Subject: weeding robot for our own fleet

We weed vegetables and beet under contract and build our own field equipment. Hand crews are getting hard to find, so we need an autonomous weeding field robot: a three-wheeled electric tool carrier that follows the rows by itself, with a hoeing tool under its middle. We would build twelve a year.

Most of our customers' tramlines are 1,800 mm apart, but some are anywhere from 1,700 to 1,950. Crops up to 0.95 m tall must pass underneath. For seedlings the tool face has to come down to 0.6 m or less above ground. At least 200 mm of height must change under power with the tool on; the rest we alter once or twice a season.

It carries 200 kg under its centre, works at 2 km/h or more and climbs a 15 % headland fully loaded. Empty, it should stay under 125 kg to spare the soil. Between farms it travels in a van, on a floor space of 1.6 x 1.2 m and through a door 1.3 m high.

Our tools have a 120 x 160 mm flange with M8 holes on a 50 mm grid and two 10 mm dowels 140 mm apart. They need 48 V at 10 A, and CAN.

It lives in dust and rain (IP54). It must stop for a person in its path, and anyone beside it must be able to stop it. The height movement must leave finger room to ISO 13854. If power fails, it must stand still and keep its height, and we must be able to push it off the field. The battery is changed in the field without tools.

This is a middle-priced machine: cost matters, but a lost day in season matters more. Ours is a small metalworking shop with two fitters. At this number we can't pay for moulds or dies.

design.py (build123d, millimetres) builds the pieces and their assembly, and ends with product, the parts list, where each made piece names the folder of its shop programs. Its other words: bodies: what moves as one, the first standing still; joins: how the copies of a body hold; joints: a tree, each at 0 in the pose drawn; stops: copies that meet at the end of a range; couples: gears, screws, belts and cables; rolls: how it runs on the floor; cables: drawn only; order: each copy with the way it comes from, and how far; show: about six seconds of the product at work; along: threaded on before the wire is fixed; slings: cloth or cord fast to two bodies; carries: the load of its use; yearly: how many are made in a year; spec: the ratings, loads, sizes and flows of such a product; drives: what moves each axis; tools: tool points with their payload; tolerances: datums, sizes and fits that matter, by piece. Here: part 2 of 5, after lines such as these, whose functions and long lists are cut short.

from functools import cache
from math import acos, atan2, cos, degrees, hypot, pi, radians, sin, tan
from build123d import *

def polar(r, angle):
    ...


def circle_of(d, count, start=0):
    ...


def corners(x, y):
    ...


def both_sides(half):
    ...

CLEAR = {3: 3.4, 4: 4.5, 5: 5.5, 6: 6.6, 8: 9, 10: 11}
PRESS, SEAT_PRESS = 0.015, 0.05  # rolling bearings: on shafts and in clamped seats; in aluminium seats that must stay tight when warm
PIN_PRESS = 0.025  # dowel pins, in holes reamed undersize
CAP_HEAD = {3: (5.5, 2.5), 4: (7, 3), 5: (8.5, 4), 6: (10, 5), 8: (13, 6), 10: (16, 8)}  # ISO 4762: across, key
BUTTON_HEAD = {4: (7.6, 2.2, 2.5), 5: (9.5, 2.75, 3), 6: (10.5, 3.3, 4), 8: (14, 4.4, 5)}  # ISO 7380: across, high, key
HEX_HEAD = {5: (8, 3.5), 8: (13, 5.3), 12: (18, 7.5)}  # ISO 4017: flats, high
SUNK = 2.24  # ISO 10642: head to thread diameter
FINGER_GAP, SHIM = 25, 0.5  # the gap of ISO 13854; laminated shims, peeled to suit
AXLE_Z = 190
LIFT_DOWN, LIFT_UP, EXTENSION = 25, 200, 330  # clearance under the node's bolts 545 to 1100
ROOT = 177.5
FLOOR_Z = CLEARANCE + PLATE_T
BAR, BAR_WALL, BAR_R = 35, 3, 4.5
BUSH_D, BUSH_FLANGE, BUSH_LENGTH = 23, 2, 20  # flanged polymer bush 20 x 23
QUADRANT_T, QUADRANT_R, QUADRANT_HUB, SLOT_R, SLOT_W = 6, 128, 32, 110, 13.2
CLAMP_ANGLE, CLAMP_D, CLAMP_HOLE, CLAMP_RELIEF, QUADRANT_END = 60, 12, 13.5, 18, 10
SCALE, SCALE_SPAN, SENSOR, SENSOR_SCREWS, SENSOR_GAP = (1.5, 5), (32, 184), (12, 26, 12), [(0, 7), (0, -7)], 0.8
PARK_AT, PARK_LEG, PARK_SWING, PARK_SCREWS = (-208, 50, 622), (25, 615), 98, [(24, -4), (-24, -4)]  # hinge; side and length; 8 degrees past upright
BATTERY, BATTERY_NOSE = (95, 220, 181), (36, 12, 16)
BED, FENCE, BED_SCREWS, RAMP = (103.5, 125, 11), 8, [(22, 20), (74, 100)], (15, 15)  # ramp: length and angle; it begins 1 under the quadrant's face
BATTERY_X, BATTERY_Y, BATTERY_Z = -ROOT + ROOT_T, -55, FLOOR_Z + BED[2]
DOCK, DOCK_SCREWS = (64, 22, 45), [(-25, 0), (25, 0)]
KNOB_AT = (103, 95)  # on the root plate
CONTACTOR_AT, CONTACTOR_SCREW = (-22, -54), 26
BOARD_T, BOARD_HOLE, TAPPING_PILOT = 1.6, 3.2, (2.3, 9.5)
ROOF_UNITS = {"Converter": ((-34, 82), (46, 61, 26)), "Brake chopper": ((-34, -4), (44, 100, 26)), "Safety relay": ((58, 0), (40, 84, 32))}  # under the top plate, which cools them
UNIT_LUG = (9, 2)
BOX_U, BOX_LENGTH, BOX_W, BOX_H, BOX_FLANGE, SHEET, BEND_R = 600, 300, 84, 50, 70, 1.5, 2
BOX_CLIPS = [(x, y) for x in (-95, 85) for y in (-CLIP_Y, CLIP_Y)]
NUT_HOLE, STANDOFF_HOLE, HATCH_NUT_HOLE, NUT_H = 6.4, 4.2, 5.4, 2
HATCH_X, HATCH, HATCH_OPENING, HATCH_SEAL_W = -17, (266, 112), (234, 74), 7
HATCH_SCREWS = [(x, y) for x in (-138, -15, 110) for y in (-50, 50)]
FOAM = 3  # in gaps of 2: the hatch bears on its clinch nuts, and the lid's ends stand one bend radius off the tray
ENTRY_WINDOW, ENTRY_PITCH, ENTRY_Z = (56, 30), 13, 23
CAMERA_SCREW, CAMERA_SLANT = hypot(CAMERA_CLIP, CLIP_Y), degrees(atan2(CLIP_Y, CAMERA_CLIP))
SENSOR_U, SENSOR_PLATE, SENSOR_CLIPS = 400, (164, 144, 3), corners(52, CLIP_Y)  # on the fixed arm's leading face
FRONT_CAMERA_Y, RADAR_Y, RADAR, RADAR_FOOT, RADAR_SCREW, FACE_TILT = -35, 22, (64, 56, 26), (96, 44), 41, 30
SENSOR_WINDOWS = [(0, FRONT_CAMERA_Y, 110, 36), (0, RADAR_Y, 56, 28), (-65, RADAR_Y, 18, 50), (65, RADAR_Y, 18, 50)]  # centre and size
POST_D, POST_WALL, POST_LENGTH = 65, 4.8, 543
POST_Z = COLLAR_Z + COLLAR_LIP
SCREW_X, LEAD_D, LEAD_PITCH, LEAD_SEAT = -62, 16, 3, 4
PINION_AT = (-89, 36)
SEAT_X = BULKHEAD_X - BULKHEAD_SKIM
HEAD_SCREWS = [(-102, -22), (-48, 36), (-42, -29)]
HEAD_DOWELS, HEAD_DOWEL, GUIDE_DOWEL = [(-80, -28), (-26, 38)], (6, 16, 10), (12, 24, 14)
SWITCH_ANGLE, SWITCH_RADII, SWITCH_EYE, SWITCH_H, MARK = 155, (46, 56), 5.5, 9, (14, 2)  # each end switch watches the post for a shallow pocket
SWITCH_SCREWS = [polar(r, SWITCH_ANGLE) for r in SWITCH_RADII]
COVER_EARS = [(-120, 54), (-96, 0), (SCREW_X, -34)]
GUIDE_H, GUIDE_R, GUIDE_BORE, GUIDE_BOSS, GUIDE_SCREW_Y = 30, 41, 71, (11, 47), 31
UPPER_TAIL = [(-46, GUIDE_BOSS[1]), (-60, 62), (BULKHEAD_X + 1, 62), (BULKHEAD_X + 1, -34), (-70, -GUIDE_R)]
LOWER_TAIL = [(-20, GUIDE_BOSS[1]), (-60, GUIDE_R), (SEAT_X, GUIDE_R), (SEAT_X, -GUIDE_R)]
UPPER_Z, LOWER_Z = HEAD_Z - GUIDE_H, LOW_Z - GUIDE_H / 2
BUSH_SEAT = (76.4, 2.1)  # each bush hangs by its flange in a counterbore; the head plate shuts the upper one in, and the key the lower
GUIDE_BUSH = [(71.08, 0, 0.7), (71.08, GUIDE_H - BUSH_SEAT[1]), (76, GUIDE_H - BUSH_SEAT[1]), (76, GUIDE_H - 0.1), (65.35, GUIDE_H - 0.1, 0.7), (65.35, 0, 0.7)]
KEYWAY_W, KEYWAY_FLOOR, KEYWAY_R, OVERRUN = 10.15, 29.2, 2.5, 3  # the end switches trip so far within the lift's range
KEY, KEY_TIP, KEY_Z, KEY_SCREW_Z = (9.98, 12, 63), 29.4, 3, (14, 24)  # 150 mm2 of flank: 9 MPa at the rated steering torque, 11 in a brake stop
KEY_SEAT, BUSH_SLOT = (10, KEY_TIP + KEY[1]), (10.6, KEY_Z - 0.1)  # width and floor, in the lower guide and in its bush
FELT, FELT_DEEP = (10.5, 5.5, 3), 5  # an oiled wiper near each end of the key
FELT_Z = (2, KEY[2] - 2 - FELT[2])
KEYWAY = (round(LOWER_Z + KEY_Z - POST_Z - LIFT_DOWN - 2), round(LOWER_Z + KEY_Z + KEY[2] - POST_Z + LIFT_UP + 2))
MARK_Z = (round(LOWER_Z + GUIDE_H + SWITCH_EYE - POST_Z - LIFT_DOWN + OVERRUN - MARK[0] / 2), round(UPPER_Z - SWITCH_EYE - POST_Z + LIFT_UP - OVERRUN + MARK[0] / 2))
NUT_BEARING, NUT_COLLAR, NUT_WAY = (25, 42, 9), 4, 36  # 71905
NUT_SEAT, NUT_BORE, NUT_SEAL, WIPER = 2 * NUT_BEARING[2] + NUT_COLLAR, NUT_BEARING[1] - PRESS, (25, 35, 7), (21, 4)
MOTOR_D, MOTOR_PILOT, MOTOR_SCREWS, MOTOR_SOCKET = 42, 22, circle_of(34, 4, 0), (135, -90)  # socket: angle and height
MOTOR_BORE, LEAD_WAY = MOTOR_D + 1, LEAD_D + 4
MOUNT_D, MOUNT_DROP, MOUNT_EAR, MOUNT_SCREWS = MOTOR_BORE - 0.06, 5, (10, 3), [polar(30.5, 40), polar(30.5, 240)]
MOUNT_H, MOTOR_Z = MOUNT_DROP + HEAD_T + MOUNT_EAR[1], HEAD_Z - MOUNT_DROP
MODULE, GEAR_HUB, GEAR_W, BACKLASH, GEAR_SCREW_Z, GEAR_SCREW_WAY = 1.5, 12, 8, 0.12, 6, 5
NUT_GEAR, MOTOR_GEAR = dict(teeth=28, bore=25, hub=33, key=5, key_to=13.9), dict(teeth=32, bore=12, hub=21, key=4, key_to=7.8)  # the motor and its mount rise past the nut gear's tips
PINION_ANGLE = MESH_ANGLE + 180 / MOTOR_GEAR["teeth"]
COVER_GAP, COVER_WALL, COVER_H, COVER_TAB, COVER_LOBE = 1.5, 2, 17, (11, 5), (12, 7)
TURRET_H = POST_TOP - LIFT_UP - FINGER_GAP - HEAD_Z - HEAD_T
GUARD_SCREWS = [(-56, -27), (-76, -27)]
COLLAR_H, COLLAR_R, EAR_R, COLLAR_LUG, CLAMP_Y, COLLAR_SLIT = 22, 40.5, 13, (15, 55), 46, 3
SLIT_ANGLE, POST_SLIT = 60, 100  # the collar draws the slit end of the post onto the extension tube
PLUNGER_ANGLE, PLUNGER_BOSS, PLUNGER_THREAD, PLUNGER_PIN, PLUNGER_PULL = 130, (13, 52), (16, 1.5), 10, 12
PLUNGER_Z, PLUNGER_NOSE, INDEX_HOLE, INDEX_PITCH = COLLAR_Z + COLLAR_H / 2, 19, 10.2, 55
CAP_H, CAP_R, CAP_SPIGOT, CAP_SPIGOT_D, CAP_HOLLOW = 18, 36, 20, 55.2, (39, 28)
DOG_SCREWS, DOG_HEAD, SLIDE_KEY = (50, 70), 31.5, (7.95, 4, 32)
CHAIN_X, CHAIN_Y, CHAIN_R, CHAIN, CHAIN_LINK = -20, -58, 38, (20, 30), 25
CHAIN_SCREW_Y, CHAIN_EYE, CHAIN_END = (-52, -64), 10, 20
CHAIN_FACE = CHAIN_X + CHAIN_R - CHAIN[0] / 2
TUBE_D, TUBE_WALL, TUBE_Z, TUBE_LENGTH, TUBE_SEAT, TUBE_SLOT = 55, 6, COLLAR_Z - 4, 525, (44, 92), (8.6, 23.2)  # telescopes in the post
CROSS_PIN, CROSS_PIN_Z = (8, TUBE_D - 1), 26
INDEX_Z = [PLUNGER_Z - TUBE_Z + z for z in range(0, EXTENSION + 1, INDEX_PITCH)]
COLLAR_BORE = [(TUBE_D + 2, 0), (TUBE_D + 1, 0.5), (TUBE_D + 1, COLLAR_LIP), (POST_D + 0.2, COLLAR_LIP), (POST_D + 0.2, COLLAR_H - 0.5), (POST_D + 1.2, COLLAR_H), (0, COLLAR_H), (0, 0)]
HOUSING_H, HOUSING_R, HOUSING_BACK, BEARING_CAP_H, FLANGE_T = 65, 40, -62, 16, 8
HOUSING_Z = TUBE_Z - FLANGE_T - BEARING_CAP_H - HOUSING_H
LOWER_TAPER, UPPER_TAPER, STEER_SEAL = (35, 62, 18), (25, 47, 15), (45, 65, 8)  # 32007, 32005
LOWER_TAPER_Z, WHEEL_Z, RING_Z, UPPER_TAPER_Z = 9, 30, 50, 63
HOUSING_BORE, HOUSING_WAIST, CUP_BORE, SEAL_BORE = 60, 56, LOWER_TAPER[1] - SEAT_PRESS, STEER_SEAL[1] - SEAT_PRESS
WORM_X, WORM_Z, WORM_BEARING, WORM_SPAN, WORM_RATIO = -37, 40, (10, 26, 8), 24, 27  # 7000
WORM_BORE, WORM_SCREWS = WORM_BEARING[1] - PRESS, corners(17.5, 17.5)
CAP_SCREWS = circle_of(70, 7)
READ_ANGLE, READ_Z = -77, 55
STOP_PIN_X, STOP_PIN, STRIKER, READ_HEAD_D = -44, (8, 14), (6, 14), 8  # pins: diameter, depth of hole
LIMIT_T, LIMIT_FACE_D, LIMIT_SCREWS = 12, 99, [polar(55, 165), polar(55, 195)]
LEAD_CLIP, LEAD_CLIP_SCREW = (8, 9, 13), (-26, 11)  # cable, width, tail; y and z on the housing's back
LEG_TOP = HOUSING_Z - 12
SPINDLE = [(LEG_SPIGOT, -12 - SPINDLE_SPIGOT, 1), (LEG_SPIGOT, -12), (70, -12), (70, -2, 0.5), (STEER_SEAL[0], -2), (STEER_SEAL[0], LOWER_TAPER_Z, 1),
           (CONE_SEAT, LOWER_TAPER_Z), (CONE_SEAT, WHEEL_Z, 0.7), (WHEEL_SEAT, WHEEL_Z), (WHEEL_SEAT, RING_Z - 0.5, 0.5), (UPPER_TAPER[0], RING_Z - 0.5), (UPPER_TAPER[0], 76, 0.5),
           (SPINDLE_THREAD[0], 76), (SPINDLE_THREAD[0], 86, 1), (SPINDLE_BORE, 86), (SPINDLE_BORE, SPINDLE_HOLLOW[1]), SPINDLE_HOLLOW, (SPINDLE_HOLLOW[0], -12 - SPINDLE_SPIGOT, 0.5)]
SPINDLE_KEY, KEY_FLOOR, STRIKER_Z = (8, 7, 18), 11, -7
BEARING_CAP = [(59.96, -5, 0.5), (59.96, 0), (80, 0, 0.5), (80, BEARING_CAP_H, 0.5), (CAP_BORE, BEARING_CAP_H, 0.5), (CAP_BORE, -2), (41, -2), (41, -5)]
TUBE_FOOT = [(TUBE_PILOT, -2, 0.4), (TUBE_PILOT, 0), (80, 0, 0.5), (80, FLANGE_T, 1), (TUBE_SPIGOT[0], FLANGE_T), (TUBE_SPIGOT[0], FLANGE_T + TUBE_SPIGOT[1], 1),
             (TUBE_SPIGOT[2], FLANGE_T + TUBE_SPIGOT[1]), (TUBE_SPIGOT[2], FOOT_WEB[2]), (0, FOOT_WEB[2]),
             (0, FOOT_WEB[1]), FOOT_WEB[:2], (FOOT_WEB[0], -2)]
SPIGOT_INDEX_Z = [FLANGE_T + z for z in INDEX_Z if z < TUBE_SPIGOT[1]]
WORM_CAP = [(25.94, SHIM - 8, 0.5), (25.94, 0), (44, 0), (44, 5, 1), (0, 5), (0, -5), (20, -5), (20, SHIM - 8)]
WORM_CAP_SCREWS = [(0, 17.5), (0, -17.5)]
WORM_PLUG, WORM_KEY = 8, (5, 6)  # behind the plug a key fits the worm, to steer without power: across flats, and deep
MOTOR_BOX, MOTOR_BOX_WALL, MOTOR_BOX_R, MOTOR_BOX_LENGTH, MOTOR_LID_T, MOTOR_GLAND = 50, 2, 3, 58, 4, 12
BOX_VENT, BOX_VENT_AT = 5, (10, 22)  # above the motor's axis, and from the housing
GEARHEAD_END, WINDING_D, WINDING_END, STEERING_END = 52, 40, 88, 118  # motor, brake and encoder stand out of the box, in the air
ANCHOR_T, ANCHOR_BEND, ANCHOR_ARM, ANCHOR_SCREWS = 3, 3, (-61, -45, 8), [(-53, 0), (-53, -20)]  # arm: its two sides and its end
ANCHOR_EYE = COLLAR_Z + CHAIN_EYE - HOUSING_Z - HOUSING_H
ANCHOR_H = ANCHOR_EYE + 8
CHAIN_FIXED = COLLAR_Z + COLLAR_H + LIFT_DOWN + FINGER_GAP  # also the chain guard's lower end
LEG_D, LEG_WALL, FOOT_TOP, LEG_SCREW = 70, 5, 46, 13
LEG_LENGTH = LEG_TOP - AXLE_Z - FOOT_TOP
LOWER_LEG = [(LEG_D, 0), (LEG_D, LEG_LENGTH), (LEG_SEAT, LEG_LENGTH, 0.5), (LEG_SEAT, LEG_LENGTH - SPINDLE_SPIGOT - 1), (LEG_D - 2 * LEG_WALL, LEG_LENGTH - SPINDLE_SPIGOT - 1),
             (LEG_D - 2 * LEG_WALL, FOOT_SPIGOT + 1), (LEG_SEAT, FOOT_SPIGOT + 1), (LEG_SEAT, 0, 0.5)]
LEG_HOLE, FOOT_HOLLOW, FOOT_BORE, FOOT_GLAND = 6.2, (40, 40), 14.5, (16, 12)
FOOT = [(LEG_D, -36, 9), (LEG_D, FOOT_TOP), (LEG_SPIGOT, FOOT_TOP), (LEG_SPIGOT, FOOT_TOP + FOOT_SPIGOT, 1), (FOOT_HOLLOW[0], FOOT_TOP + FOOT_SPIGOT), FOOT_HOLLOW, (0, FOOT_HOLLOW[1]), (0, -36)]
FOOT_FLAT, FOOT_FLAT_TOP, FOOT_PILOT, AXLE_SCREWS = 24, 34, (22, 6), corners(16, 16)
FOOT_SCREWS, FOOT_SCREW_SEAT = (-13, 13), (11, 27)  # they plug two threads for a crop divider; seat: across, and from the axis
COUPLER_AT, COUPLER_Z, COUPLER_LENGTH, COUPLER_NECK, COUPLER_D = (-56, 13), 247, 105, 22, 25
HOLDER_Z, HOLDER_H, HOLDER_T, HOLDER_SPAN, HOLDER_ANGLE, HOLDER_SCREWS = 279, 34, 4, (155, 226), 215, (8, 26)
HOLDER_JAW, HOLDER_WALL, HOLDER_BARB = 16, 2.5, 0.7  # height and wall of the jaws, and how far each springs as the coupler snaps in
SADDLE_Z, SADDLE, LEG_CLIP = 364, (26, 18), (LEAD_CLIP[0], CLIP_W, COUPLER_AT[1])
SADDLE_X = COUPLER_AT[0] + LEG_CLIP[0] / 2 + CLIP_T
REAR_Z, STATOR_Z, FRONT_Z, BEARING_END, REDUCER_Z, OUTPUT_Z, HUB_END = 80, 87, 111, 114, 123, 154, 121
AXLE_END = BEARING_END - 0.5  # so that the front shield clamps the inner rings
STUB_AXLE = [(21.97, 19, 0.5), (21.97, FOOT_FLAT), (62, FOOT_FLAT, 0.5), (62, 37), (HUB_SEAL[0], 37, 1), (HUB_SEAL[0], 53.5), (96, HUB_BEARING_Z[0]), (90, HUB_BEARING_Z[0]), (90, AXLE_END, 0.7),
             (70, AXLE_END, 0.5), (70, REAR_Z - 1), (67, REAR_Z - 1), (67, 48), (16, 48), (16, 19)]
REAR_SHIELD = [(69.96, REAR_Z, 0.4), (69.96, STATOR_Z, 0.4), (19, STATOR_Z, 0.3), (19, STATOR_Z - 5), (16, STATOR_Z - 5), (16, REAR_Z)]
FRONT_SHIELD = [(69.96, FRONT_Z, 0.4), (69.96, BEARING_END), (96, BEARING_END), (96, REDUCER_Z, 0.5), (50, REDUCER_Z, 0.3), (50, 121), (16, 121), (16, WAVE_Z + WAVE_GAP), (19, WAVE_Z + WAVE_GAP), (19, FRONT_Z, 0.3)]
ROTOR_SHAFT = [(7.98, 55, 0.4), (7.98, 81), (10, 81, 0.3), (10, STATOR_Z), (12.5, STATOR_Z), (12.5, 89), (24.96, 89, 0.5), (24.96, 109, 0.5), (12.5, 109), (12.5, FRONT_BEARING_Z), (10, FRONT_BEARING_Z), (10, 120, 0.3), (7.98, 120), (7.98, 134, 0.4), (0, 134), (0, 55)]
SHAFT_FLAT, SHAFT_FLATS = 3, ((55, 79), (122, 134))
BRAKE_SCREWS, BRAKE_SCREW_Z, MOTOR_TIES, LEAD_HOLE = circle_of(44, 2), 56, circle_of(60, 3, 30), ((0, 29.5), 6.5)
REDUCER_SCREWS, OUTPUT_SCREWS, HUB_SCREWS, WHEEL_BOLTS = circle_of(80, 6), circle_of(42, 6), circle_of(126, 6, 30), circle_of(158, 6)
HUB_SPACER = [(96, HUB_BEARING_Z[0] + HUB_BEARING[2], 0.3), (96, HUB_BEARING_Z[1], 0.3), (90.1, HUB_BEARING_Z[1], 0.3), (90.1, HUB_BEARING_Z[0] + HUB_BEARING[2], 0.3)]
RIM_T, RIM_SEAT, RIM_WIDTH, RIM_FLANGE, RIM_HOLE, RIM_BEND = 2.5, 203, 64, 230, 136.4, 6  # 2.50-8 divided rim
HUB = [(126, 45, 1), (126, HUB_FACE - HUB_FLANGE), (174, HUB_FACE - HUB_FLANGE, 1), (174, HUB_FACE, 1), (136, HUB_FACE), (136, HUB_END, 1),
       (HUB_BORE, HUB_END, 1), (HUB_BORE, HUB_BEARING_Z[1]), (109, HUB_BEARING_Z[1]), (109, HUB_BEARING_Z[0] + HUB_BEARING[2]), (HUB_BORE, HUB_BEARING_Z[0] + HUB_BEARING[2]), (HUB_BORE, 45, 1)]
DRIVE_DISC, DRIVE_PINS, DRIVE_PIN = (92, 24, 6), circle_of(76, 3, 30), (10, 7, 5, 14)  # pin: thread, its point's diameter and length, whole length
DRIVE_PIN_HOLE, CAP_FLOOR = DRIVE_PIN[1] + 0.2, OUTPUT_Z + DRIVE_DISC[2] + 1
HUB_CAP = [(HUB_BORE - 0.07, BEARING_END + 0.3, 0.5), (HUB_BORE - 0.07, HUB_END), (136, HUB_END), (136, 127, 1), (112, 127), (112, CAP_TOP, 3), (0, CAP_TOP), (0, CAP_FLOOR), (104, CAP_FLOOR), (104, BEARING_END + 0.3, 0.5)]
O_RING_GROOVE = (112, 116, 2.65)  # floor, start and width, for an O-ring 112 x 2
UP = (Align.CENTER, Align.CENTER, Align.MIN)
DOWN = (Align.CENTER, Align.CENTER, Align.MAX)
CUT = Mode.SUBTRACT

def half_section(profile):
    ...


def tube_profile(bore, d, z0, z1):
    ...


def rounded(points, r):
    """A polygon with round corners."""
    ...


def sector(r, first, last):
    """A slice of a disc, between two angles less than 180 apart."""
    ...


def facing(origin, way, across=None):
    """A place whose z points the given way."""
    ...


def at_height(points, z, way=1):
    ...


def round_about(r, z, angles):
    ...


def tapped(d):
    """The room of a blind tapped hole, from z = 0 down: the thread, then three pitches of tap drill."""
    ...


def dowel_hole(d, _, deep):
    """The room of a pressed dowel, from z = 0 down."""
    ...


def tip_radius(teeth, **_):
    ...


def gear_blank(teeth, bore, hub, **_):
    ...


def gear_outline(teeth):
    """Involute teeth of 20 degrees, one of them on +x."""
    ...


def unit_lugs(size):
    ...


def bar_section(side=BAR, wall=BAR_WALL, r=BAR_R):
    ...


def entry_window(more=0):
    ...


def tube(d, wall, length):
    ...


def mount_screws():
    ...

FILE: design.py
LID_END = BOX_LENGTH / 2 + BEND_R + SHEET / 2


def hatch_opening(more=0):
    return Pos(HATCH_X, 0) * rounded(corners(HATCH_OPENING[0] / 2 + more, HATCH_OPENING[1] / 2 + more), 3 + more)


@cache
def make_driver_lid():
    """Top face at z = 0; its two ends fold down over the tray's."""
    with BuildPart() as lid:
        with BuildSketch(Plane.XZ):
            with BuildLine():
                FilletPolyline([(-LID_END, -BOX_H - SHEET), (-LID_END, -SHEET / 2), (LID_END, -SHEET / 2), (LID_END, -BOX_H - SHEET)], radius=BEND_R + SHEET / 2)
            trace(line_width=SHEET)
        extrude(amount=BOX_W / 2, both=True)
        Box(BOX_LENGTH - 4, 2 * BOX_FLANGE, SHEET, align=DOWN)
        extrude(Plane.YZ * Pos(0, ENTRY_Z - BOX_H - SHEET) * entry_window(), BOX_LENGTH, both=True, mode=CUT)
        extrude(hatch_opening(), -SHEET, mode=CUT)
        for d, spots in ((CLEAR[5], BOX_CLIPS), (HATCH_NUT_HOLE, HATCH_SCREWS)):
            with Locations(*spots):
                Hole(d / 2)
    return lid.part


@cache
def make_hatch():
    """Unscrewed between the braces, it slides back under them and lays open fuses, plugs, board and drives."""
    with BuildPart() as hatch:
        extrude(Pos(HATCH_X, 0) * rounded(corners(HATCH[0] / 2, HATCH[1] / 2), 5), SHEET)
        with Locations(*HATCH_SCREWS):
            Hole(CLEAR[4] / 2)
    return hatch.part


@cache
def make_hatch_seal():
    """Drawn at its free thickness."""
    with BuildPart() as seal:
        extrude(hatch_opening(HATCH_SEAL_W), FOAM)
        extrude(hatch_opening(), FOAM, mode=CUT)
    return seal.part


@cache
def make_end_seal():
    """Lies round a cable entry, between the lid's end and the tray's edge; drawn at its free thickness."""
    with BuildPart() as seal:
        with Locations((0, -ENTRY_Z)):
            Box(BOX_W, BOX_H - BEND_R, FOAM, align=(Align.CENTER, Align.MIN, Align.MIN))
        extrude(entry_window(2), FOAM, mode=CUT)
    return seal.part


FRONT_SCREWS = [(s * x, y) for x, y in ((CAMERA_SCREW, FRONT_CAMERA_Y), (RADAR_SCREW, RADAR_Y)) for s in (1, -1)]


@cache
def make_sensor_plate():
    """Carries the front camera, level, and the radar, both square to the direction of travel"""
    with BuildPart() as plate:
        with BuildSketch():
            RectangleRounded(*SENSOR_PLATE[:2], 8)
            for x, y, *size in SENSOR_WINDOWS:
                with Locations((x, y)):
                    RectangleRounded(*size, 6, mode=CUT)
        extrude(amount=SENSOR_PLATE[2])
        with Locations(*SENSOR_CLIPS, *FRONT_SCREWS):
            Hole(CLEAR[5] / 2)
    return plate.part


# ---------------------------------------------------------------- lift

def guide_outline(tail, corner):
    """The collar round the post, with a flat for the key and a tail toward the truss."""
    flank = [(0, -GUIDE_R), polar(GUIDE_R, 45), GUIDE_BOSS]
    face = (Face(Wire.make_circle(GUIDE_R)) + Face(Wire.make_polygon(flank + tail))).face()
    face = face.fillet_2d(corner, face.vertices().group_by(Axis.X)[0]).face()
    return face.fillet_2d(8, [v for v in face.vertices() if -100 < v.X < -1 and abs(v.Y) > 1 or v.X > 0 and v.Y > GUIDE_R]).face()


def bush_seat():
    """The room of a guide bush, with a lead-in under the counterbore."""
    floor = GUIDE_H - BUSH_SEAT[1]
    return half_section([(GUIDE_BORE, 0), (GUIDE_BORE, floor - 0.4), (GUIDE_BORE + 0.8, floor), (BUSH_SEAT[0], floor), (BUSH_SEAT[0], GUIDE_H), (0, GUIDE_H), (0, 0)])


@cache
def make_upper_guide():
    """Guides the post, and houses the lift nut's bearings and the lift motor."""
    with BuildPart() as guide:
        extrude(guide_outline(UPPER_TAIL, 8), GUIDE_H)
        revolve(bush_seat(), Axis.Z, mode=CUT)
        with Locations((SCREW_X, 0, GUIDE_H)):
            CounterBoreHole(NUT_WAY / 2, NUT_BORE / 2, NUT_SEAT + SHIM)
            CounterSinkHole(NUT_BORE / 2, NUT_BORE / 2 + 0.5, 1, counter_sink_angle=90)
        with Locations((*PINION_AT, GUIDE_H)):
            CounterSinkHole(MOTOR_BORE / 2, MOTOR_BORE / 2 + 0.5, counter_sink_angle=90)
        with Locations(*at_height(mount_screws(), GUIDE_H)):
            add(tapped(4), mode=CUT)
        with Locations(*HEAD_SCREWS):
            Hole(4)
        with Locations(*at_height(HEAD_DOWELS, GUIDE_H)):
            add(dowel_hole(*HEAD_DOWEL), mode=CUT)
        with Locations(*at_height(SWITCH_SCREWS, 0, -1)):
            add(tapped(3), mode=CUT)
    return guide.part


KEY_SCREWS = [facing((0, GUIDE_BOSS[1], z), (0, 1, 0)) for z in KEY_SCREW_Z]


@cache
def make_lower_guide():
    """It alone has a key, so the bushes, and not two keys, take the post's bending."""
    with BuildPart() as guide:
        extrude(guide_outline(LOWER_TAIL, 2), GUIDE_H)
        revolve(bush_seat(), Axis.Z, mode=CUT)
        with Locations((SCREW_X, 0)):
            Hole(LEAD_WAY / 2)
        with Locations(*[facing((SEAT_X, s * GUIDE_SCREW_Y, GUIDE_H / 2), (-1, 0, 0)) for s in (1, -1)]):
            add(tapped(10), mode=CUT)
        with Locations(facing((SEAT_X, 0, GUIDE_H / 2), (-1, 0, 0))):
            add(dowel_hole(*GUIDE_DOWEL), mode=CUT)
        for d, spots in ((5, GUARD_SCREWS), (3, SWITCH_SCREWS)):
            with Locations(*at_height(spots, GUIDE_H)):
                add(tapped(d), mode=CUT)
        Box(*KEY_SEAT, GUIDE_H, align=(Align.CENTER, Align.MIN, Align.MIN), mode=CUT)
        with Locations(*KEY_SCREWS):
            Hole(CLEAR[5] / 2, KEY[1])
    return guide.part


@cache
def make_guide_bush():
    """Slotted for the key, which stands on the bridge that is left under the slot."""
    with BuildPart() as bush:
        revolve(half_section(GUIDE_BUSH), Axis.Z)
        with Locations((0, 0, BUSH_SLOT[1])):
            Box(BUSH_SLOT[0], GUIDE_R, GUIDE_H, align=(Align.CENTER, Align.MIN, Align.MIN), mode=CUT)
    return bush.part


@cache
def make_guide_key():
    """Screwed into the lower guide's keyway, it runs in the post's and takes the steering reaction. Its face y = 0 is toward the post"""
    with BuildPart() as key:
        Box(*KEY, align=(Align.CENTER, Align.MIN, Align.MIN))
        fillet(key.edges().filter_by(Axis.Y), 1)
        with Locations(*[(0, 0, z) for z in FELT_Z]):
            Box(FELT[0], FELT_DEEP, FELT[2], align=(Align.CENTER, Align.MIN, Align.MIN), mode=CUT)
        with Locations(*[facing((0, 0, z - KEY_Z), (0, 1, 0)) for z in KEY_SCREW_Z]):
            Hole(2.5)
    return key.part


@cache
def make_key_wiper():
    """Soaked in oil; it sweeps the post's keyway and oils its flanks. Drawn at its free size"""
    with BuildPart() as wiper:
        Box(*FELT, align=(Align.CENTER, Align.MAX, Align.MIN))
    return wiper.part


def gear(sizes):
    with BuildPart() as wheel:
        revolve(half_section(gear_blank(**sizes)), Axis.Z)
        extrude(gear_outline(sizes["teeth"]), GEAR_HUB + GEAR_W, mode=Mode.INTERSECT)
        Box(sizes["key_to"], sizes["key"], GEAR_HUB + GEAR_W, align=(Align.MIN, Align.CENTER, Align.MIN), mode=CUT)
    return wheel.part


@cache
def make_nut_gear():
    return gear(NUT_GEAR)


@cache
def make_motor_gear():
    """A set screw opposite the key holds it, so it slides off the motor's screws."""
    with BuildPart() as wheel:
        add(gear(MOTOR_GEAR))
        with Locations(*round_about(0, GEAR_SCREW_Z, [180])):
            Cylinder(2, MOTOR_GEAR["hub"], align=UP, mode=CUT)
    return wheel.part


@cache
def make_motor_mount():
    """Its spigot centres the lift motor in the upper guide, and its ears lie on the head plate. With the cover slid up the lead screw and
    two screws out, motor, mount and gear lift out together, while the self-locking screw holds the arm"""
    with BuildPart() as mount:
        revolve(half_section([(MOUNT_D, 0, 0.5), (MOUNT_D, MOUNT_H), (0, MOUNT_H), (0, 0)]), Axis.Z)
        with BuildSketch(Plane.XY.offset(MOUNT_H)) as flange:
            Circle(MOUNT_D / 2)
            for ear in MOUNT_SCREWS:
                SlotArc(Edge.make_line((0, 0), ear), MOUNT_EAR[0])
            fillet([v for v in flange.vertices() if any(abs((Vector(v.X, v.Y) - Vector(ear)).length - 10) < 2 for ear in MOUNT_SCREWS)], 5)
        extrude(amount=-MOUNT_EAR[1])
        with Locations(Rot(180, 0, 0)):
            CounterSinkHole(MOTOR_PILOT / 2, MOTOR_PILOT / 2 + 0.5, counter_sink_angle=90)
        with Locations(*MOTOR_SCREWS, *MOUNT_SCREWS):
            Hole(CLEAR[4] / 2)
        with Locations(Pos(0, 0, MOUNT_DROP + GEAR_SCREW_Z - GEAR_SCREW_WAY / 2) * Rot(0, 0, PINION_ANGLE)):
            Box(MOUNT_D, GEAR_SCREW_WAY, MOUNT_H, align=(Align.MAX, Align.CENTER, Align.MIN), mode=CUT)
    return mount.part


@cache
def make_gear_cover():
    """Bedded in sealant on the head plate; its turret holds the seal that runs on the lift nut's neck, and two lobes cover the motor mount's ears."""
    nut = (SCREW_X, 0)
    with BuildPart() as cover:
        with Locations(nut):
            Cylinder(NUT_SEAL[1] / 2 + 3, TURRET_H, align=UP)
        with BuildSketch():
            for centre, ear in zip((PINION_AT, PINION_AT, nut), COVER_EARS):
                SlotArc(Edge.make_line(centre, ear), COVER_TAB[0])
        extrude(amount=COVER_TAB[1])
        for wall, mode in ((COVER_WALL, Mode.ADD), (0, CUT)):
            for centre, sizes in ((nut, NUT_GEAR), (PINION_AT, MOTOR_GEAR)):
                with Locations(centre):
                    Cylinder(tip_radius(**sizes) + COVER_GAP + wall, COVER_H - COVER_WALL + wall, align=UP, mode=mode)
            with BuildSketch():
                for ear in mount_screws():
                    SlotArc(Edge.make_line(PINION_AT, ear), COVER_LOBE[0] + 2 * wall)
            extrude(amount=COVER_LOBE[1] + wall, mode=mode)
        with Locations((SCREW_X, 0, TURRET_H)):
            CounterBoreHole(NUT_SEAL[0] / 2 + 2, (NUT_SEAL[1] - SEAT_PRESS) / 2, NUT_SEAL[2])
        with Locations(*COVER_EARS):
            Hole(CLEAR[3] / 2)
    return cover.part


@cache
def make_post():
    with BuildPart() as post:
        add(tube(POST_D, POST_WALL, POST_LENGTH))
        with BuildSketch(Plane.XZ.offset(-KEYWAY_FLOOR)):
            with Locations((0, sum(KEYWAY) / 2)):
                RectangleRounded(KEYWAY_W, KEYWAY[1] - KEYWAY[0], KEYWAY_R)
        extrude(amount=-POST_WALL, mode=CUT)
        with Locations(*[facing((POST_D / 2, 0, z), (1, 0, 0)) for z in DOG_SCREWS]):
            CounterSinkHole(CLEAR[4] / 2, SUNK * 2 + POST_D / 2 - DOG_HEAD, 2 * POST_WALL, counter_sink_angle=90)
        with Locations(facing((0, 0, POST_LENGTH - CAP_SPIGOT / 2), (0, 1, 0))):
            Hole(CLEAR[6] / 2)
        with Locations(*[at for z in MARK_Z for at in round_about(POST_D / 2 - MARK[1], z, [SWITCH_ANGLE])]):
            Cylinder(MARK[0] / 2, POST_WALL, align=UP, mode=CUT)
        with Locations(*round_about(0, PLUNGER_Z - POST_Z, [PLUNGER_ANGLE])):
            Cylinder(INDEX_HOLE / 2, POST_D, align=UP, mode=CUT)
        with BuildSketch(Plane.YZ.rotated((0, 0, SLIT_ANGLE))):
            SlotOverall(2 * POST_SLIT, COLLAR_SLIT, rotation=90)
        extrude(amount=POST_D, mode=CUT)
    return post.part


@cache
def make_post_cap():
    """Its ear carries the lead screw, and with it the arm."""
    with BuildPart() as cap:
        with BuildSketch() as outline:
            Circle(CAP_R)
            with Locations((SCREW_X / 2, 0)):
                SlotCenterToCenter(-SCREW_X, 2 * EAR_R)
            fillet([v for v in outline.vertices() if SCREW_X + 1 < v.X < 0], 14)
        extrude(amount=CAP_H)
        chamfer(cap.faces().sort_by(Axis.Z)[-1].edges(), 1)
        revolve(half_section([(CAP_SPIGOT_D, -CAP_SPIGOT, 0.7), (CAP_SPIGOT_D, 0), (0, 0), (0, -CAP_SPIGOT)]), Axis.Z)
        with Locations((0, 0, -CAP_SPIGOT)):
            Cylinder(CAP_HOLLOW[0] / 2, CAP_HOLLOW[1], align=UP, mode=CUT)
        with Locations(*at_height([(SCREW_X, 0)], 0, -1)):
            CounterBoreHole(CLEAR[8] / 2, LEAD_D / 2 + 0.05, LEAD_SEAT)
        with Locations(facing((0, 0, -CAP_SPIGOT / 2), (0, 1, 0))):
            Hole(3)
    return cap.part


COLLAR_SCREW_AT = Rot(0, 0, SLIT_ANGLE) * facing((CLAMP_Y, -COLLAR_LUG[0], COLLAR_H / 2), (0, -1, 0))


@cache
def make_foot_collar():
    """The post stands on its lip. It carries the index plunger, and anchors the lead screw."""
    with BuildPart() as collar:
        with BuildSketch() as outline:
            Circle(COLLAR_R)
            with Locations((SCREW_X / 2, 0)):
                SlotCenterToCenter(-SCREW_X, 2 * EAR_R)
            for angle, (half, reach) in ((SLIT_ANGLE, COLLAR_LUG), (PLUNGER_ANGLE, PLUNGER_BOSS)):
                Rectangle(reach, 2 * half, rotation=angle, align=(Align.MIN, Align.CENTER))
            roots = [v for v in outline.vertices() if abs(hypot(v.X, v.Y) - COLLAR_R) < 0.01 and abs(v.Y) > 1]
            fillet(roots, 4)
            fillet([v for v in outline.vertices() if hypot(v.X, v.Y) > PLUNGER_BOSS[1] and abs(v.Y) > EAR_R + 1], 2)
        extrude(amount=COLLAR_H)
        revolve(half_section(COLLAR_BORE), Axis.Z, mode=CUT)
        with Locations((SCREW_X, 0, COLLAR_H)):
            CounterBoreHole(CLEAR[8] / 2, LEAD_D / 2 + 0.05, LEAD_SEAT)
        with Locations(COLLAR_SCREW_AT):
            CounterBoreHole(4, CLEAR[8] / 2, COLLAR_LUG[0], 2 * COLLAR_LUG[0] + 1)
        with Locations(*round_about(0, COLLAR_H / 2, [PLUNGER_ANGLE])):
            Cylinder(PLUNGER_THREAD[0] / 2, PLUNGER_BOSS[1], align=UP, mode=CUT)
        Box(COLLAR_LUG[1], COLLAR_SLIT, COLLAR_H, rotation=(0, 0, SLIT_ANGLE), align=(Align.MIN, Align.CENTER, Align.MIN), mode=CUT)
    return collar.part


GUARD_Z = LOWER_Z + GUIDE_H
CHAIN_BACK = CHAIN_X - CHAIN_R + CHAIN[0] / 2


@cache
def make_chain_guard():
    """Stands on the lower guide and guides both runs of the chain. Its back wall reaches down past the guide, to the block that holds the fixed end."""
    front, back = CHAIN_FACE + CHAIN[0] + 1.5, CHAIN_BACK - CHAIN[0] - 1.5
    web, side, end = CHAIN_Y + CHAIN[1] / 2 + 1.5, CHAIN_Y - CHAIN[1] / 2, CHAIN_FIXED - GUARD_Z
    blocks = [((-84, CHAIN_BACK + 8), (web, -20), (0, 6)), ((back - 4, front + 3), (web, web + 4), (0, 70)), ((front, front + 3), (side - 3, web + 4), (-50, 150)),
              ((back - 4, back), (side, web), (end + CHAIN_END + 4, 70)), ((back - 4, CHAIN_BACK + 10), (web, web + 4), (end, -GUIDE_H - 0.5)),
              ((CHAIN_BACK, CHAIN_BACK + 10), (side, web), (end, end + CHAIN_END))]
    with BuildPart() as guard:
        for x, y, z in blocks:
            with Locations((x[0], y[0], z[0])):
                Box(x[1] - x[0], y[1] - y[0], z[1] - z[0], align=Align.MIN)
        with Locations(*at_height(GUARD_SCREWS, 6)):
            Hole(CLEAR[5] / 2, 6)
        with Locations(*[facing((CHAIN_BACK, y, end + CHAIN_EYE), (-1, 0, 0)) for y in CHAIN_SCREW_Y]):
            Hole(TAPPING_PILOT[0] / 2, 10)
    return guard.part


SLIDE_KEY_Z = POST_Z + sum(DOG_SCREWS) / 2
TUBE_SLOT_SPAN = (SLIDE_KEY_Z - TUBE_Z - SLIDE_KEY[2] / 2 - 0.03, SLIDE_KEY_Z - TUBE_Z + SLIDE_KEY[2] / 2 + EXTENSION + 0.03)
SLIDE_KEY_SCREWS = [(POST_Z + z - SLIDE_KEY_Z, 0) for z in DOG_SCREWS]


@cache
def make_slide_key():
    """Screwed to the post's inner wall, it keeps the index holes in line and the extension tube from coming out; its slot is too wide to load it in work"""
    wide, high, length = SLIDE_KEY
    with BuildPart() as key:
        with BuildSketch():
            SlotOverall(length, wide)
        extrude(amount=high)
        with Locations(*SLIDE_KEY_SCREWS):
            Hole(2)
    return key.part


@cache
def make_extension_tube():
    """The plunger's pin stands in one of its index holes, and the slide key runs in its slot"""
    with BuildPart() as extension:
        add(tube(TUBE_D, TUBE_WALL, TUBE_LENGTH))
        revolve(half_section([(TUBE_SEAT[0] + 1, 0), (TUBE_SEAT[0], 0.5), (TUBE_SEAT[0], TUBE_SEAT[1]), (0, TUBE_SEAT[1]), (0, 0)]), Axis.Z, mode=CUT)
        with BuildSketch(Plane.YZ.offset(TUBE_SLOT[1])):
            with Locations((0, sum(TUBE_SLOT_SPAN) / 2)):
                SlotOverall(TUBE_SLOT_SPAN[1] - TUBE_SLOT_SPAN[0], TUBE_SLOT[0], rotation=90)
        extrude(amount=TUBE_WALL, mode=CUT)
        with Locations(facing((0, 0, CROSS_PIN_Z), (0, 1, 0))):
            Hole(CROSS_PIN[0] / 2)
        with Locations(*[at for z in INDEX_Z for at in round_about(0, z, [PLUNGER_ANGLE])]):
            Cylinder(INDEX_HOLE / 2, TUBE_D, align=UP, mode=CUT)
    return extension.part


# ---------------------------------------------------------------- steering

def drilled(profile, *patterns):
    """A turned piece with patterns of through holes: (diameter, places)."""
    with BuildPart() as piece:
        revolve(half_section(profile), Axis.Z)
        for d, spots in patterns:
            with Locations(*spots):
                Hole(d / 2, 400)
    return piece.part


@cache
def make_tube_foot():
    """The cross pin goes in while the adhesive is wet, so that it brings the two holes into line"""
    with BuildPart() as foot:
        add(drilled(TUBE_FOOT, (CLEAR[5], CAP_SCREWS)))
        with Locations(facing((0, 0, FLANGE_T + CROSS_PIN_Z), (0, 1, 0))):
            Hole((CROSS_PIN[0] - PIN_PRESS) / 2)
        with Locations(*[at for z in SPIGOT_INDEX_Z for at in round_about(0, z, [PLUNGER_ANGLE])]):
            Cylinder(CLEAR[PLUNGER_PIN] / 2, TUBE_D / 2, align=UP, mode=CUT)
    return foot.part


@cache
def make_bearing_cap():
    return drilled(BEARING_CAP, (CLEAR[5], CAP_SCREWS))


@cache
def make_worm_cap():
    return drilled(WORM_CAP, (CLEAR[4], WORM_CAP_SCREWS), (WORM_PLUG, [(0, 0)]))


MOTOR_FACE = Plane((WORM_X, -HOUSING_R, WORM_Z), x_dir=(1, 0, 0), z_dir=(0, -1, 0))
LEAD_CLIP_AT = facing((HOUSING_BACK, *LEAD_CLIP_SCREW), (-1, 0, 0), (0, 1, 0))
WORM_CAP_FACE = Plane((WORM_X, HOUSING_R, WORM_Z), x_dir=(1, 0, 0), z_dir=(0, 1, 0))

@cache
def make_steering_housing():
    seat = LOWER_TAPER_Z + LOWER_TAPER[2]
    with BuildPart() as housing:
        with BuildSketch() as outline:
            Circle(HOUSING_R)
            Rectangle(-HOUSING_BACK, 2 * HOUSING_R, align=(Align.MAX, Align.CENTER))
            fillet(outline.vertices().group_by(Axis.X)[0], 2)
        extrude(amount=HOUSING_H)
        revolve(half_section([(SEAL_BORE + 1.4, 0), (SEAL_BORE, 0.7), (SEAL_BORE, LOWER_TAPER_Z), (CUP_BORE, LOWER_TAPER_Z, 0.4), (CUP_BORE, seat), (HOUSING_WAIST, seat), (HOUSING_WAIST, WHEEL_Z),
                              (HOUSING_BORE, WHEEL_Z), (HOUSING_BORE, HOUSING_H - 0.5), (HOUSING_BORE + 1, HOUSING_H), (0, HOUSING_H), (0, 0)]), Axis.Z, mode=CUT)
        for face in (MOTOR_FACE, WORM_CAP_FACE):
            with Locations(face):
                CounterSinkHole(WORM_BORE / 2, WORM_BORE / 2 + 0.5, counter_sink_angle=90)
        with Locations(*[face.location * Pos(x, y) for face in (MOTOR_FACE, WORM_CAP_FACE) for x, y in WORM_SCREWS + WORM_CAP_SCREWS], *at_height(LIMIT_SCREWS, 0, -1),
                       *at_height(ANCHOR_SCREWS, HOUSING_H), LEAD_CLIP_AT):
            add(tapped(4), mode=CUT)
        with Locations(*at_height(CAP_SCREWS, HOUSING_H)):
            add(tapped(5), mode=CUT)
        with Locations((STOP_PIN_X, 0, 0)):
            Cylinder((STOP_PIN[0] - PIN_PRESS) / 2, STOP_PIN[1], align=UP, mode=CUT)
        with Locations(*round_about(0, READ_Z, [READ_ANGLE])):
            Cylinder(READ_HEAD_D / 2, HOUSING_R + 1, align=UP, mode=CUT)
    return housing.part


LEG_SCREW_ANGLES = (45, 135, 225, 315)


@cache
def make_spindle():
    with BuildPart() as spindle:
        revolve(half_section(SPINDLE), Axis.Z)
        with BuildSketch(Plane.YZ.offset(KEY_FLOOR)):
            with Locations((0, (WHEEL_Z + RING_Z) / 2)):
                SlotOverall(SPINDLE_KEY[2], SPINDLE_KEY[0], rotation=90)
        extrude(amount=SPINDLE_KEY[1], mode=CUT)
        with Locations(*round_about(0, LEG_TOP - HOUSING_Z - LEG_SCREW, LEG_SCREW_ANGLES)):
            Cylinder(3, LEG_D / 2, align=UP, mode=CUT)
        with Locations(*round_about(0, SADDLE_Z - HOUSING_Z, [180])):
            Cylinder(2.5, LEG_D / 2, align=UP, mode=CUT)
        with Locations(facing((LEG_D / 2 + 1, 0, STRIKER_Z), (1, 0, 0))):
            Cylinder((STRIKER[0] - PIN_PRESS) / 2, STRIKER[1] + 1, align=DOWN, mode=CUT)
    return spindle.part


BOX_VENT_PLACE = facing((MOTOR_BOX / 2, *BOX_VENT_AT), (1, 0, 0))


@cache
def make_motor_box():
    with BuildPart() as box:
        extrude(bar_section(MOTOR_BOX, MOTOR_BOX_WALL, MOTOR_BOX_R), MOTOR_BOX_LENGTH)
        with Locations(BOX_VENT_PLACE):
            Hole(BOX_VENT / 2, 2 * MOTOR_BOX_WALL)
    return box.part


@cache
def make_motor_lid():
    """Closes the box round the steering motor, on a bead of sealant."""
    with BuildPart() as lid:
        extrude(rounded(corners(MOTOR_BOX / 2, MOTOR_BOX / 2), MOTOR_BOX_R), MOTOR_LID_T)
        Hole(WINDING_D / 2 + 0.25)
        with Locations(*WORM_SCREWS[::2]):
            Hole(CLEAR[4] / 2)
    return lid.part


def anchor_base(end):
    """The chain anchor's flat part, out to x = end."""
    (outer, inner, tip), near, far = ANCHOR_ARM, CHAIN_Y + CHAIN[1] / 2, CHAIN_Y - CHAIN[1] / 2
    face = Face(Wire.make_polygon([(outer, tip), (outer, far), (end, far), (end, near), (inner, near), (inner, tip)]))
    return face.fillet_2d(5, [v for v in face.vertices() if v.X < inner + 1])


@cache
def make_chain_anchor():
    """Holds the chain's moving end on the steering housing, so that the chain follows both lift and extension."""
    middle, bend = CHAIN_FACE - ANCHOR_T / 2, CHAIN_FACE - ANCHOR_T - ANCHOR_BEND
    with BuildPart() as anchor:
        with BuildSketch(Plane.XZ.offset(-CHAIN_Y)):
            with BuildLine():
                FilletPolyline([(bend - 1, ANCHOR_T / 2), (middle, ANCHOR_T / 2), (middle, ANCHOR_H)], radius=ANCHOR_BEND + ANCHOR_T / 2)
            trace(line_width=ANCHOR_T)
        extrude(amount=CHAIN[1] / 2, both=True)
        extrude(anchor_base(bend), ANCHOR_T)
        with Locations(*ANCHOR_SCREWS):
            Hole(CLEAR[4] / 2)
        with Locations(*[facing((CHAIN_FACE, y, ANCHOR_EYE), (1, 0, 0)) for y in CHAIN_SCREW_Y]):
            Hole(2, ANCHOR_T)
    return anchor.part


def holder_screws(r, z):
    return [at for above in HOLDER_SCREWS for at in round_about(r, z + above, [HOLDER_ANGLE])]


@cache
def make_lower_leg():
    with BuildPart() as leg:
        revolve(half_section(LOWER_LEG), Axis.Z)
        with Locations(*round_about(0, LEG_SCREW, LEG_SCREW_ANGLES), *round_about(0, LEG_LENGTH - LEG_SCREW, LEG_SCREW_ANGLES)):
            Cylinder(LEG_HOLE / 2, LEG_D, align=UP, mode=CUT)
        with Locations(*round_about(0, SADDLE_Z - AXLE_Z - FOOT_TOP, [180])):
            Cylinder(CLEAR[5] / 2, LEG_D, align=UP, mode=CUT)
        with Locations(*holder_screws(0, HOLDER_Z - AXLE_Z - FOOT_TOP)):
            Cylinder(2.5, LEG_D, align=UP, mode=CUT)
    return leg.part


FOOT_SCREW_PLACES = [facing((x, -FOOT_SCREW_SEAT[1], 0), (0, -1, 0)) for x in FOOT_SCREWS]


@cache
def make_foot():
    """The hub motor bolts to the flat at +x; its lead leaves by a gland in the other."""
    with BuildPart() as foot:
        revolve(half_section(FOOT), Axis.Z)
        with Locations(*[(s * (FOOT_FLAT + 10), 0, FOOT_FLAT_TOP) for s in (1, -1)]):
            Box(20, LEG_D, 2 * LEG_D, align=DOWN, mode=CUT)
        with Locations(Plane.YZ.offset(FOOT_FLAT)):
            CounterBoreHole(FOOT_BORE / 2, FOOT_PILOT[0] / 2, FOOT_PILOT[1])
            with Locations(*AXLE_SCREWS):
                Hole(CLEAR[8] / 2)
        with Locations(facing((-FOOT_FLAT, 0, 0), (-1, 0, 0))):
            Cylinder(FOOT_GLAND[0] / 2, FOOT_GLAND[1], align=DOWN, mode=CUT)
        with Locations(*round_about(0, FOOT_TOP + LEG_SCREW, LEG_SCREW_ANGLES)):
            Cylinder(3, LEG_D / 2, align=UP, mode=CUT)
        with Locations(*FOOT_SCREW_PLACES):
            Cylinder(FOOT_SCREW_SEAT[0] / 2, LEG_D / 2, align=UP, mode=CUT)
            add(tapped(6), mode=CUT)
    return foot.part


@cache
def make_coupler_holder():
    """A flange on the lower leg, and two jaws that snap round the coupler's neck."""
    reach, turn, r = hypot(*COUPLER_AT), degrees(atan2(COUPLER_AT[1], COUPLER_AT[0])), COUPLER_NECK / 2
    mouth = r - HOLDER_BARB
    with BuildPart() as holder:
        with BuildSketch(Plane.XY.offset(HOLDER_H).rotated((0, 0, turn))):
            Rectangle(reach, r, align=(Align.MIN, Align.CENTER))
            with Locations((reach, 0)):
                Circle(r + 0.1 + HOLDER_WALL)
                Circle(r + 0.1, mode=CUT)
                Polygon(*both_sides([(r + 5, mouth + 5), (6, mouth), (0, mouth)]), align=None, mode=CUT)
        extrude(amount=-HOLDER_JAW)
        extrude(sector(LEG_D / 2 + HOLDER_T, *HOLDER_SPAN), HOLDER_H)
        Hole(LEG_D / 2)
        with Locations(*holder_screws(LEG_D / 2, 0)):
            Hole(CLEAR[5] / 2, 2 * HOLDER_T)
    return holder.part


@cache
def make_lead_saddle():
    """Stands the lead's clip off the lower leg, straight above the coupler, so that steering bends the lead above the clip and never at its gland."""
    wide, high = SADDLE
    with BuildPart() as saddle:
        with BuildSketch(Plane.YZ.offset(SADDLE_X)):
            with Locations(((wide - high) / 2, 0)):
                RectangleRounded(wide, high, 3)
        extrude(amount=-SADDLE_X - LEG_D / 4)
        Hole(LEG_D / 2)
        with Locations(*round_about(-SADDLE_X, 0, [180])):
            Hole(CLEAR[5] / 2)
    return saddle.part


# ---------------------------------------------------------------- hub motor and wheel

@cache
def make_stub_axle():
    """A fixed cup: the hub runs round it, and motor, brake and encoder slide into it as one cartridge, which the reducer's screws hold."""
    with BuildPart() as axle:
        revolve(half_section(STUB_AXLE), Axis.Z)
        with Locations(*at_height(AXLE_SCREWS, FOOT_FLAT, -1)):
            add(tapped(8), mode=CUT)
        with Locations(*at_height(REDUCER_SCREWS, AXLE_END)):
            add(tapped(5), mode=CUT)
    return axle.part


@cache
def make_rear_shield():
    return drilled(REAR_SHIELD, (3, BRAKE_SCREWS), (CLEAR[3], MOTOR_TIES), (LEAD_HOLE[1], [LEAD_HOLE[0]]))


@cache
def make_front_shield():
    return drilled(FRONT_SHIELD, (CLEAR[5], REDUCER_SCREWS), (3, MOTOR_TIES))


@cache
def make_rotor_shaft():
    with BuildPart() as shaft:
        revolve(half_section(ROTOR_SHAFT), Axis.Z)
        for start, end in SHAFT_FLATS:
            with Locations((SHAFT_FLAT, 0, start)):
                Box(4, 10, end - start, align=(Align.MIN, Align.CENTER, Align.MIN), mode=CUT)
    return shaft.part


@cache
def make_hub():
    with BuildPart() as hub:
        add(drilled(HUB, (8, WHEEL_BOLTS)))
        with Locations(*at_height(HUB_SCREWS, HUB_END)):
            add(tapped(5), mode=CUT)
    return hub.part


@cache
def make_hub_spacer():
    return drilled(HUB_SPACER)


@cache
def make_drive_disc():
    """On the reducer's flange; the drive pins stand loosely in it, so it passes torque but no thrust."""
    d, bore, thick = DRIVE_DISC
    with BuildPart() as disc:
        Cylinder(d / 2, thick, align=UP)
        Hole(bore / 2)
        with Locations(*DRIVE_PINS):
            Hole(DRIVE_PIN_HOLE / 2)
        with Locations(*at_height(OUTPUT_SCREWS, thick)):
            CounterSinkHole(CLEAR[6] / 2, SUNK * 3, counter_sink_angle=90)
    return disc.part


@cache
def make_hub_cap():
    """Takes the drive pins' torque to the hub. With the three pins screwed out the wheel rolls free of reducer and brake, to be pushed or towed."""
    floor, start, width = O_RING_GROOVE
    with BuildPart() as cap:
        add(drilled(HUB_CAP, (CLEAR[5], HUB_SCREWS), (DRIVE_PIN[0], DRIVE_PINS)))
        revolve(half_section(tube_profile(floor, floor + 8, start, start + width)), Axis.Z, mode=CUT)
    return cap.part


@cache
def make_rim_half():
    mid = RIM_T / 2
    with BuildPart() as rim:
        with BuildSketch(Plane.XZ):
            with BuildLine():
                FilletPolyline([(RIM_HOLE / 2, mid), (RIM_SEAT / 2 - mid, mid), (RIM_SEAT / 2 - mid, RIM_WIDTH / 2 + mid), (RIM_FLANGE / 2, RIM_WIDTH / 2 + mid)], radius=RIM_BEND + mid)
            trace(line_width=RIM_T)
        revolve(axis=Axis.Z)
        with Locations(*WHEEL_BOLTS):
            Hole(CLEAR[8] / 2)
    return rim.part


# ---------------------------------------------------------------- bought parts

def hexagon(flats):
    return Face(Wire.make_polygon(circle_of(flats / cos(pi / 6), 6)))


def socket_screw(profile, top, key):
    with BuildPart() as screw:
        revolve(half_section(profile), Axis.Z)
        extrude(Pos(0, 0, top) * hexagon(key), -0.6 * key, mode=CUT)
    return screw.part


@cache
def cap_screw(d, length):
    head, key = CAP_HEAD[d]
    return socket_screw([(d, -length, 0.4), (d, 0), (head, 0), (head, d, d / 10), (0, d), (0, -length)], d, key)


@cache
def button_screw(d, length):
    head, high, key = BUTTON_HEAD[d]
    return socket_screw([(d, -length, 0.4), (d, 0), (head, 0), (head, 0.15 * high), (0.8 * head, 0.65 * high), (1.25 * key, high), (0, high), (0, -length)], high, key)


@cache
def sunk_screw(d, length):
    return socket_screw([(d, -length, 0.4), (d, (1 - SUNK) * d / 2), (SUNK * d, 0), (0, 0), (0, -length)], 0, BUTTON_HEAD[d][2])


@cache
def set_screw(d, length):
    return socket_screw([(d, -length, 0.5), (d, 0), (0, 0), (0, -length)], 0, d / 2)


@cache
def hex_bolt(d, length):
    with BuildPart() as bolt:
        extrude(hexagon(HEX_HEAD[d][0]), HEX_HEAD[d][1])
        Cylinder(d / 2, length, align=DOWN)
    return bolt.part


def hex_nut(d, high):
    with BuildPart() as nut:
        extrude(hexagon(HEX_HEAD[d][0]), high)
        Hole(d / 2)
    return nut.part


@cache
def tapping_screw():
    with BuildPart() as screw:
        revolve(half_section([(1, -9.5), (2.9, -7.5), (2.9, 0), (5.6, 0), (5.6, 2.2, 0.9), (0, 2.2), (0, -9.5)]), Axis.Z)
        with Locations((0, 0, 2.2)):
            for turn in (0, 90):
                Box(3, 0.7, 1.3, rotation=(0, 0, turn), align=DOWN, mode=CUT)
    return screw.part


@cache
def ring(bore, d, high, z=0):
    return drilled(tube_profile(bore, d, z, z + high))


def dowel(d, length):
    return drilled([(d, 0, d / 10), (d, length, d / 10), (0, length), (0, 0)])


def inner_ring(bearing):
    bore, d, width = bearing
    return ring(bore, bore + 0.3 * (d - bore), width)


def outer_ring(bearing):
    """With its rolling bodies and shields, which stand back from the faces."""
    bore, d, width = bearing
    race, lip = d - 0.3 * (d - bore), bore + 0.3 * (d - bore) + 0.1
    return drilled([(d, 0), (d, width), (race, width), (race, width - 0.3), (lip, width - 0.3), (lip, 0.3), (race, 0.3), (race, 0)])


def taper_cone(bearing):
    """Large end at z = 0."""
    bore, d, width = bearing
    return drilled([(bore + 0.4 * (d - bore), 0), (bore + 0.4 * (d - bore), 2), (d - 5, 4), (d - 11, width - 1), (bore + 5, width - 1), (bore + 5, width - 0.2), (bore, width - 0.2), (bore, 0)])


def taper_cup(bearing):
    _, d, width = bearing
    return drilled([(d, 4), (d, width), (d - 10.9, width), (d - 10.9, width - 1), (d - 4.9, 4)])


def lip_seal(seal):
    bore, d, width = seal
    return drilled([(d, 0), (d, width), (d - 3, width), (d - 3, 1.5), (bore + 5, 1.5), (bore + 4, width - 1), (bore, width - 2), (bore, width - 3), (bore + 2, 0)])


@cache
def make_o_ring():
    with BuildPart() as seal:
        Torus(O_RING_GROOVE[0] / 2 + 1, 1)
    return seal.part


def gland(d, flats, high, cable):
    with BuildPart() as body:
        revolve(half_section([(d, -8), (d, 0), (0.8 * flats, 0), (0.8 * flats, 5.5), (1.115 * flats, 5.5), (1.115 * flats, high, 2.4), (0, high), (0, -8)]), Axis.Z)
        extrude(hexagon(flats), 3.5)
        Hole(cable / 2)
    return body.part


def parallel_key(width, high, length):
    with BuildPart() as key:
        with BuildSketch(Plane.YZ):
            SlotOverall(length, width, rotation=90)
        extrude(amount=high)
    return key.part


@cache
def make_hinge_bush():
    return drilled([(BUSH_D + 0.04, -BUSH_LENGTH, 0.5), (BUSH_D + 0.04, 0), (30, 0), (30, BUSH_FLANGE), (20.04, BUSH_FLANGE), (20.04, -BUSH_LENGTH)])


@cache
def make_tube_cap():
    with BuildPart() as cap:
        extrude(rounded(corners(BAR / 2, BAR / 2), BAR_R), 3)
        extrude(rounded(corners(BAR / 2 - BAR_WALL + 0.02, BAR / 2 - BAR_WALL + 0.02), BAR_R - BAR_WALL), -8)
    return cap.part


@cache
def make_carriage_bolt():
    """DIN 603 M12 x 40."""
    with BuildPart() as bolt:
        revolve(half_section([(CLAMP_D, -40, 1), (CLAMP_D, 0), (30, 0), (30, 1), (24, 4), (12, 6.2), (0, 6.5), (0, -40)]), Axis.Z)
        Box(CLAMP_D, CLAMP_D, 8, align=DOWN)
    return bolt.part


@cache
def make_clamp_nut():
    with BuildPart() as nut:
        revolve(half_section([(16.9, 0), (16.9, 14.4, 1.2), (0, 14.4), (0, 0)]), Axis.Z)
        extrude(hexagon(HEX_HEAD[CLAMP_D][0]), 10.8)
        Hole(CLAMP_D / 2)
    return nut.part


@cache
def make_swing_scale():
    """Stuck round the quadrant's rim."""
    with BuildPart() as scale:
        revolve(Rot(0, 0, SCALE_SPAN[0]) * half_section(tube_profile(2 * QUADRANT_R, 2 * (QUADRANT_R + SCALE[0]), -SCALE[1] / 2, SCALE[1] / 2)), Axis.Z, SCALE_SPAN[1] - SCALE_SPAN[0])
    return scale.part


@cache
def make_parking_bracket():
    """About the hinge's axis, y. The leg lies against it when stowed, along -x, and again when down."""
    side, back = PARK_LEG[0], -ROOT - PARK_AT[0]
    with BuildPart() as bracket:
        with Locations((back, 0, -16)):
            Box(back + 22, side + 7, side + 7, align=(Align.MAX, Align.CENTER, Align.MIN))
            Box(5, 62, side, align=(Align.MAX, Align.CENTER, Align.MIN))
        with BuildSketch(Plane.XZ):
            Circle(side / 2 + 0.5)
            for turn in (0, PARK_SWING / 2, PARK_SWING):
                Rectangle(2 * side, side + 0.04, rotation=turn, align=(Align.MAX, Align.CENTER))
            Circle(5, mode=CUT)
        extrude(amount=side / 2 + 0.3, both=True, mode=CUT)
        with Locations(*[facing((back, y, z), (1, 0, 0)) for y, z in PARK_SCREWS]):
            Hole(CLEAR[6] / 2, 5)
    return bracket.part


@cache
def make_parking_leg():
    side, length = PARK_LEG
    with BuildPart() as leg:
        with BuildSketch(Plane.XZ):
            Circle(side / 2)
            Rectangle(length, side, align=(Align.MAX, Align.CENTER))
            Circle(5.05, mode=CUT)
        extrude(amount=side / 2, both=True)
        extrude(Plane.YZ.offset(-length) * rounded(corners(16, 16), 5), 20)
    return leg.part


@cache
def make_star_knob():
    with BuildPart() as knob:
        revolve(half_section([(8, -30, 0.8), (8, 0), (16, 0), (16, 10), (22, 12), (22, 24, 2), (0, 24), (0, -30)]), Axis.Z)
        with Locations(*at_height(circle_of(26, 6), 10)):
            Cylinder(4, 15, align=UP, mode=CUT)
    return knob.part


BATTERY_THREAD = (KNOB_AT[0] - BATTERY_Y, FLOOR_Z + KNOB_AT[1] - BATTERY_Z)


@cache
def make_battery():
    """Plug at -y; handle, isolator and capped charging socket at +y; a threaded bush in the side that bears on the root plate."""
    width, length, high = BATTERY
    with BuildPart() as pack:
        Box(*BATTERY, align=Align.MIN)
        fillet(pack.edges().filter_by(Axis.Z), 8)
        with Locations((width / 2, 0, 8)):
            Box(*BATTERY_NOSE, align=(Align.CENTER, Align.MAX, Align.MIN))
        extrude(Plane.YZ.offset(width / 2) * Pos(length, 80) * (rounded(corners(34, 55), 10) - rounded(corners(24, 45), 4)), 8, both=True)
        with Locations(*[facing((x, length, high - 22), (0, 1, 0)) for x in (width / 4, 3 * width / 4)]):
            Cylinder(13, 8, align=UP)
        with Locations(facing((0, *BATTERY_THREAD), (-1, 0, 0))):
            Cylinder(4, 13, align=DOWN, mode=CUT)
    return pack.part


@cache
def make_battery_dock():
    with BuildPart() as dock:
        add(block(DOCK, DOCK_SCREWS, 5, 12))
        with Locations((0, DOCK[1] / 2, BED[2] + 7.5)):
            Box(*(side + 1 for side in BATTERY_NOSE), align=(Align.CENTER, Align.MAX, Align.MIN), mode=CUT)
    return dock.part


def block(size, holes=(), d=0, depth=0):
    """A bought unit's case on z = 0, with holes in its underside."""
    with BuildPart() as case:
        extrude(rounded(corners(size[0] / 2, size[1] / 2), 2), size[2])
        for x, y in holes:
            with Locations((x, y)):
                Cylinder(d / 2, depth or size[2], align=UP, mode=CUT)
    return case.part


@cache
def make_contactor():
    with BuildPart() as contactor:
        add(block((2 * CONTACTOR_SCREW + 9, 20, 2), [(CONTACTOR_SCREW, 0), (-CONTACTOR_SCREW, 0)], CLEAR[3]))
        Cylinder(20, 46, align=UP)
        with Locations((9, 0, 46), (-9, 0, 46)):
            Cylinder(4, 8, align=UP)
    return contactor.part


@cache
def roof_unit(name, fins=0):
    """A potted case on z = 0, with a lug at each end."""
    width, length, high = size = ROOF_UNITS[name][1]
    with BuildPart() as unit:
        add(block((width, length, UNIT_LUG[1]), unit_lugs(size), CLEAR[4]))
        add(block((width, length - 2 * UNIT_LUG[0] - 1, high)))
        if fins:
            with Locations((0, 0, high)), GridLocations(7, 1, fins, 1):
                Box(3.5, length, 6, align=DOWN, mode=CUT)
    return unit.part
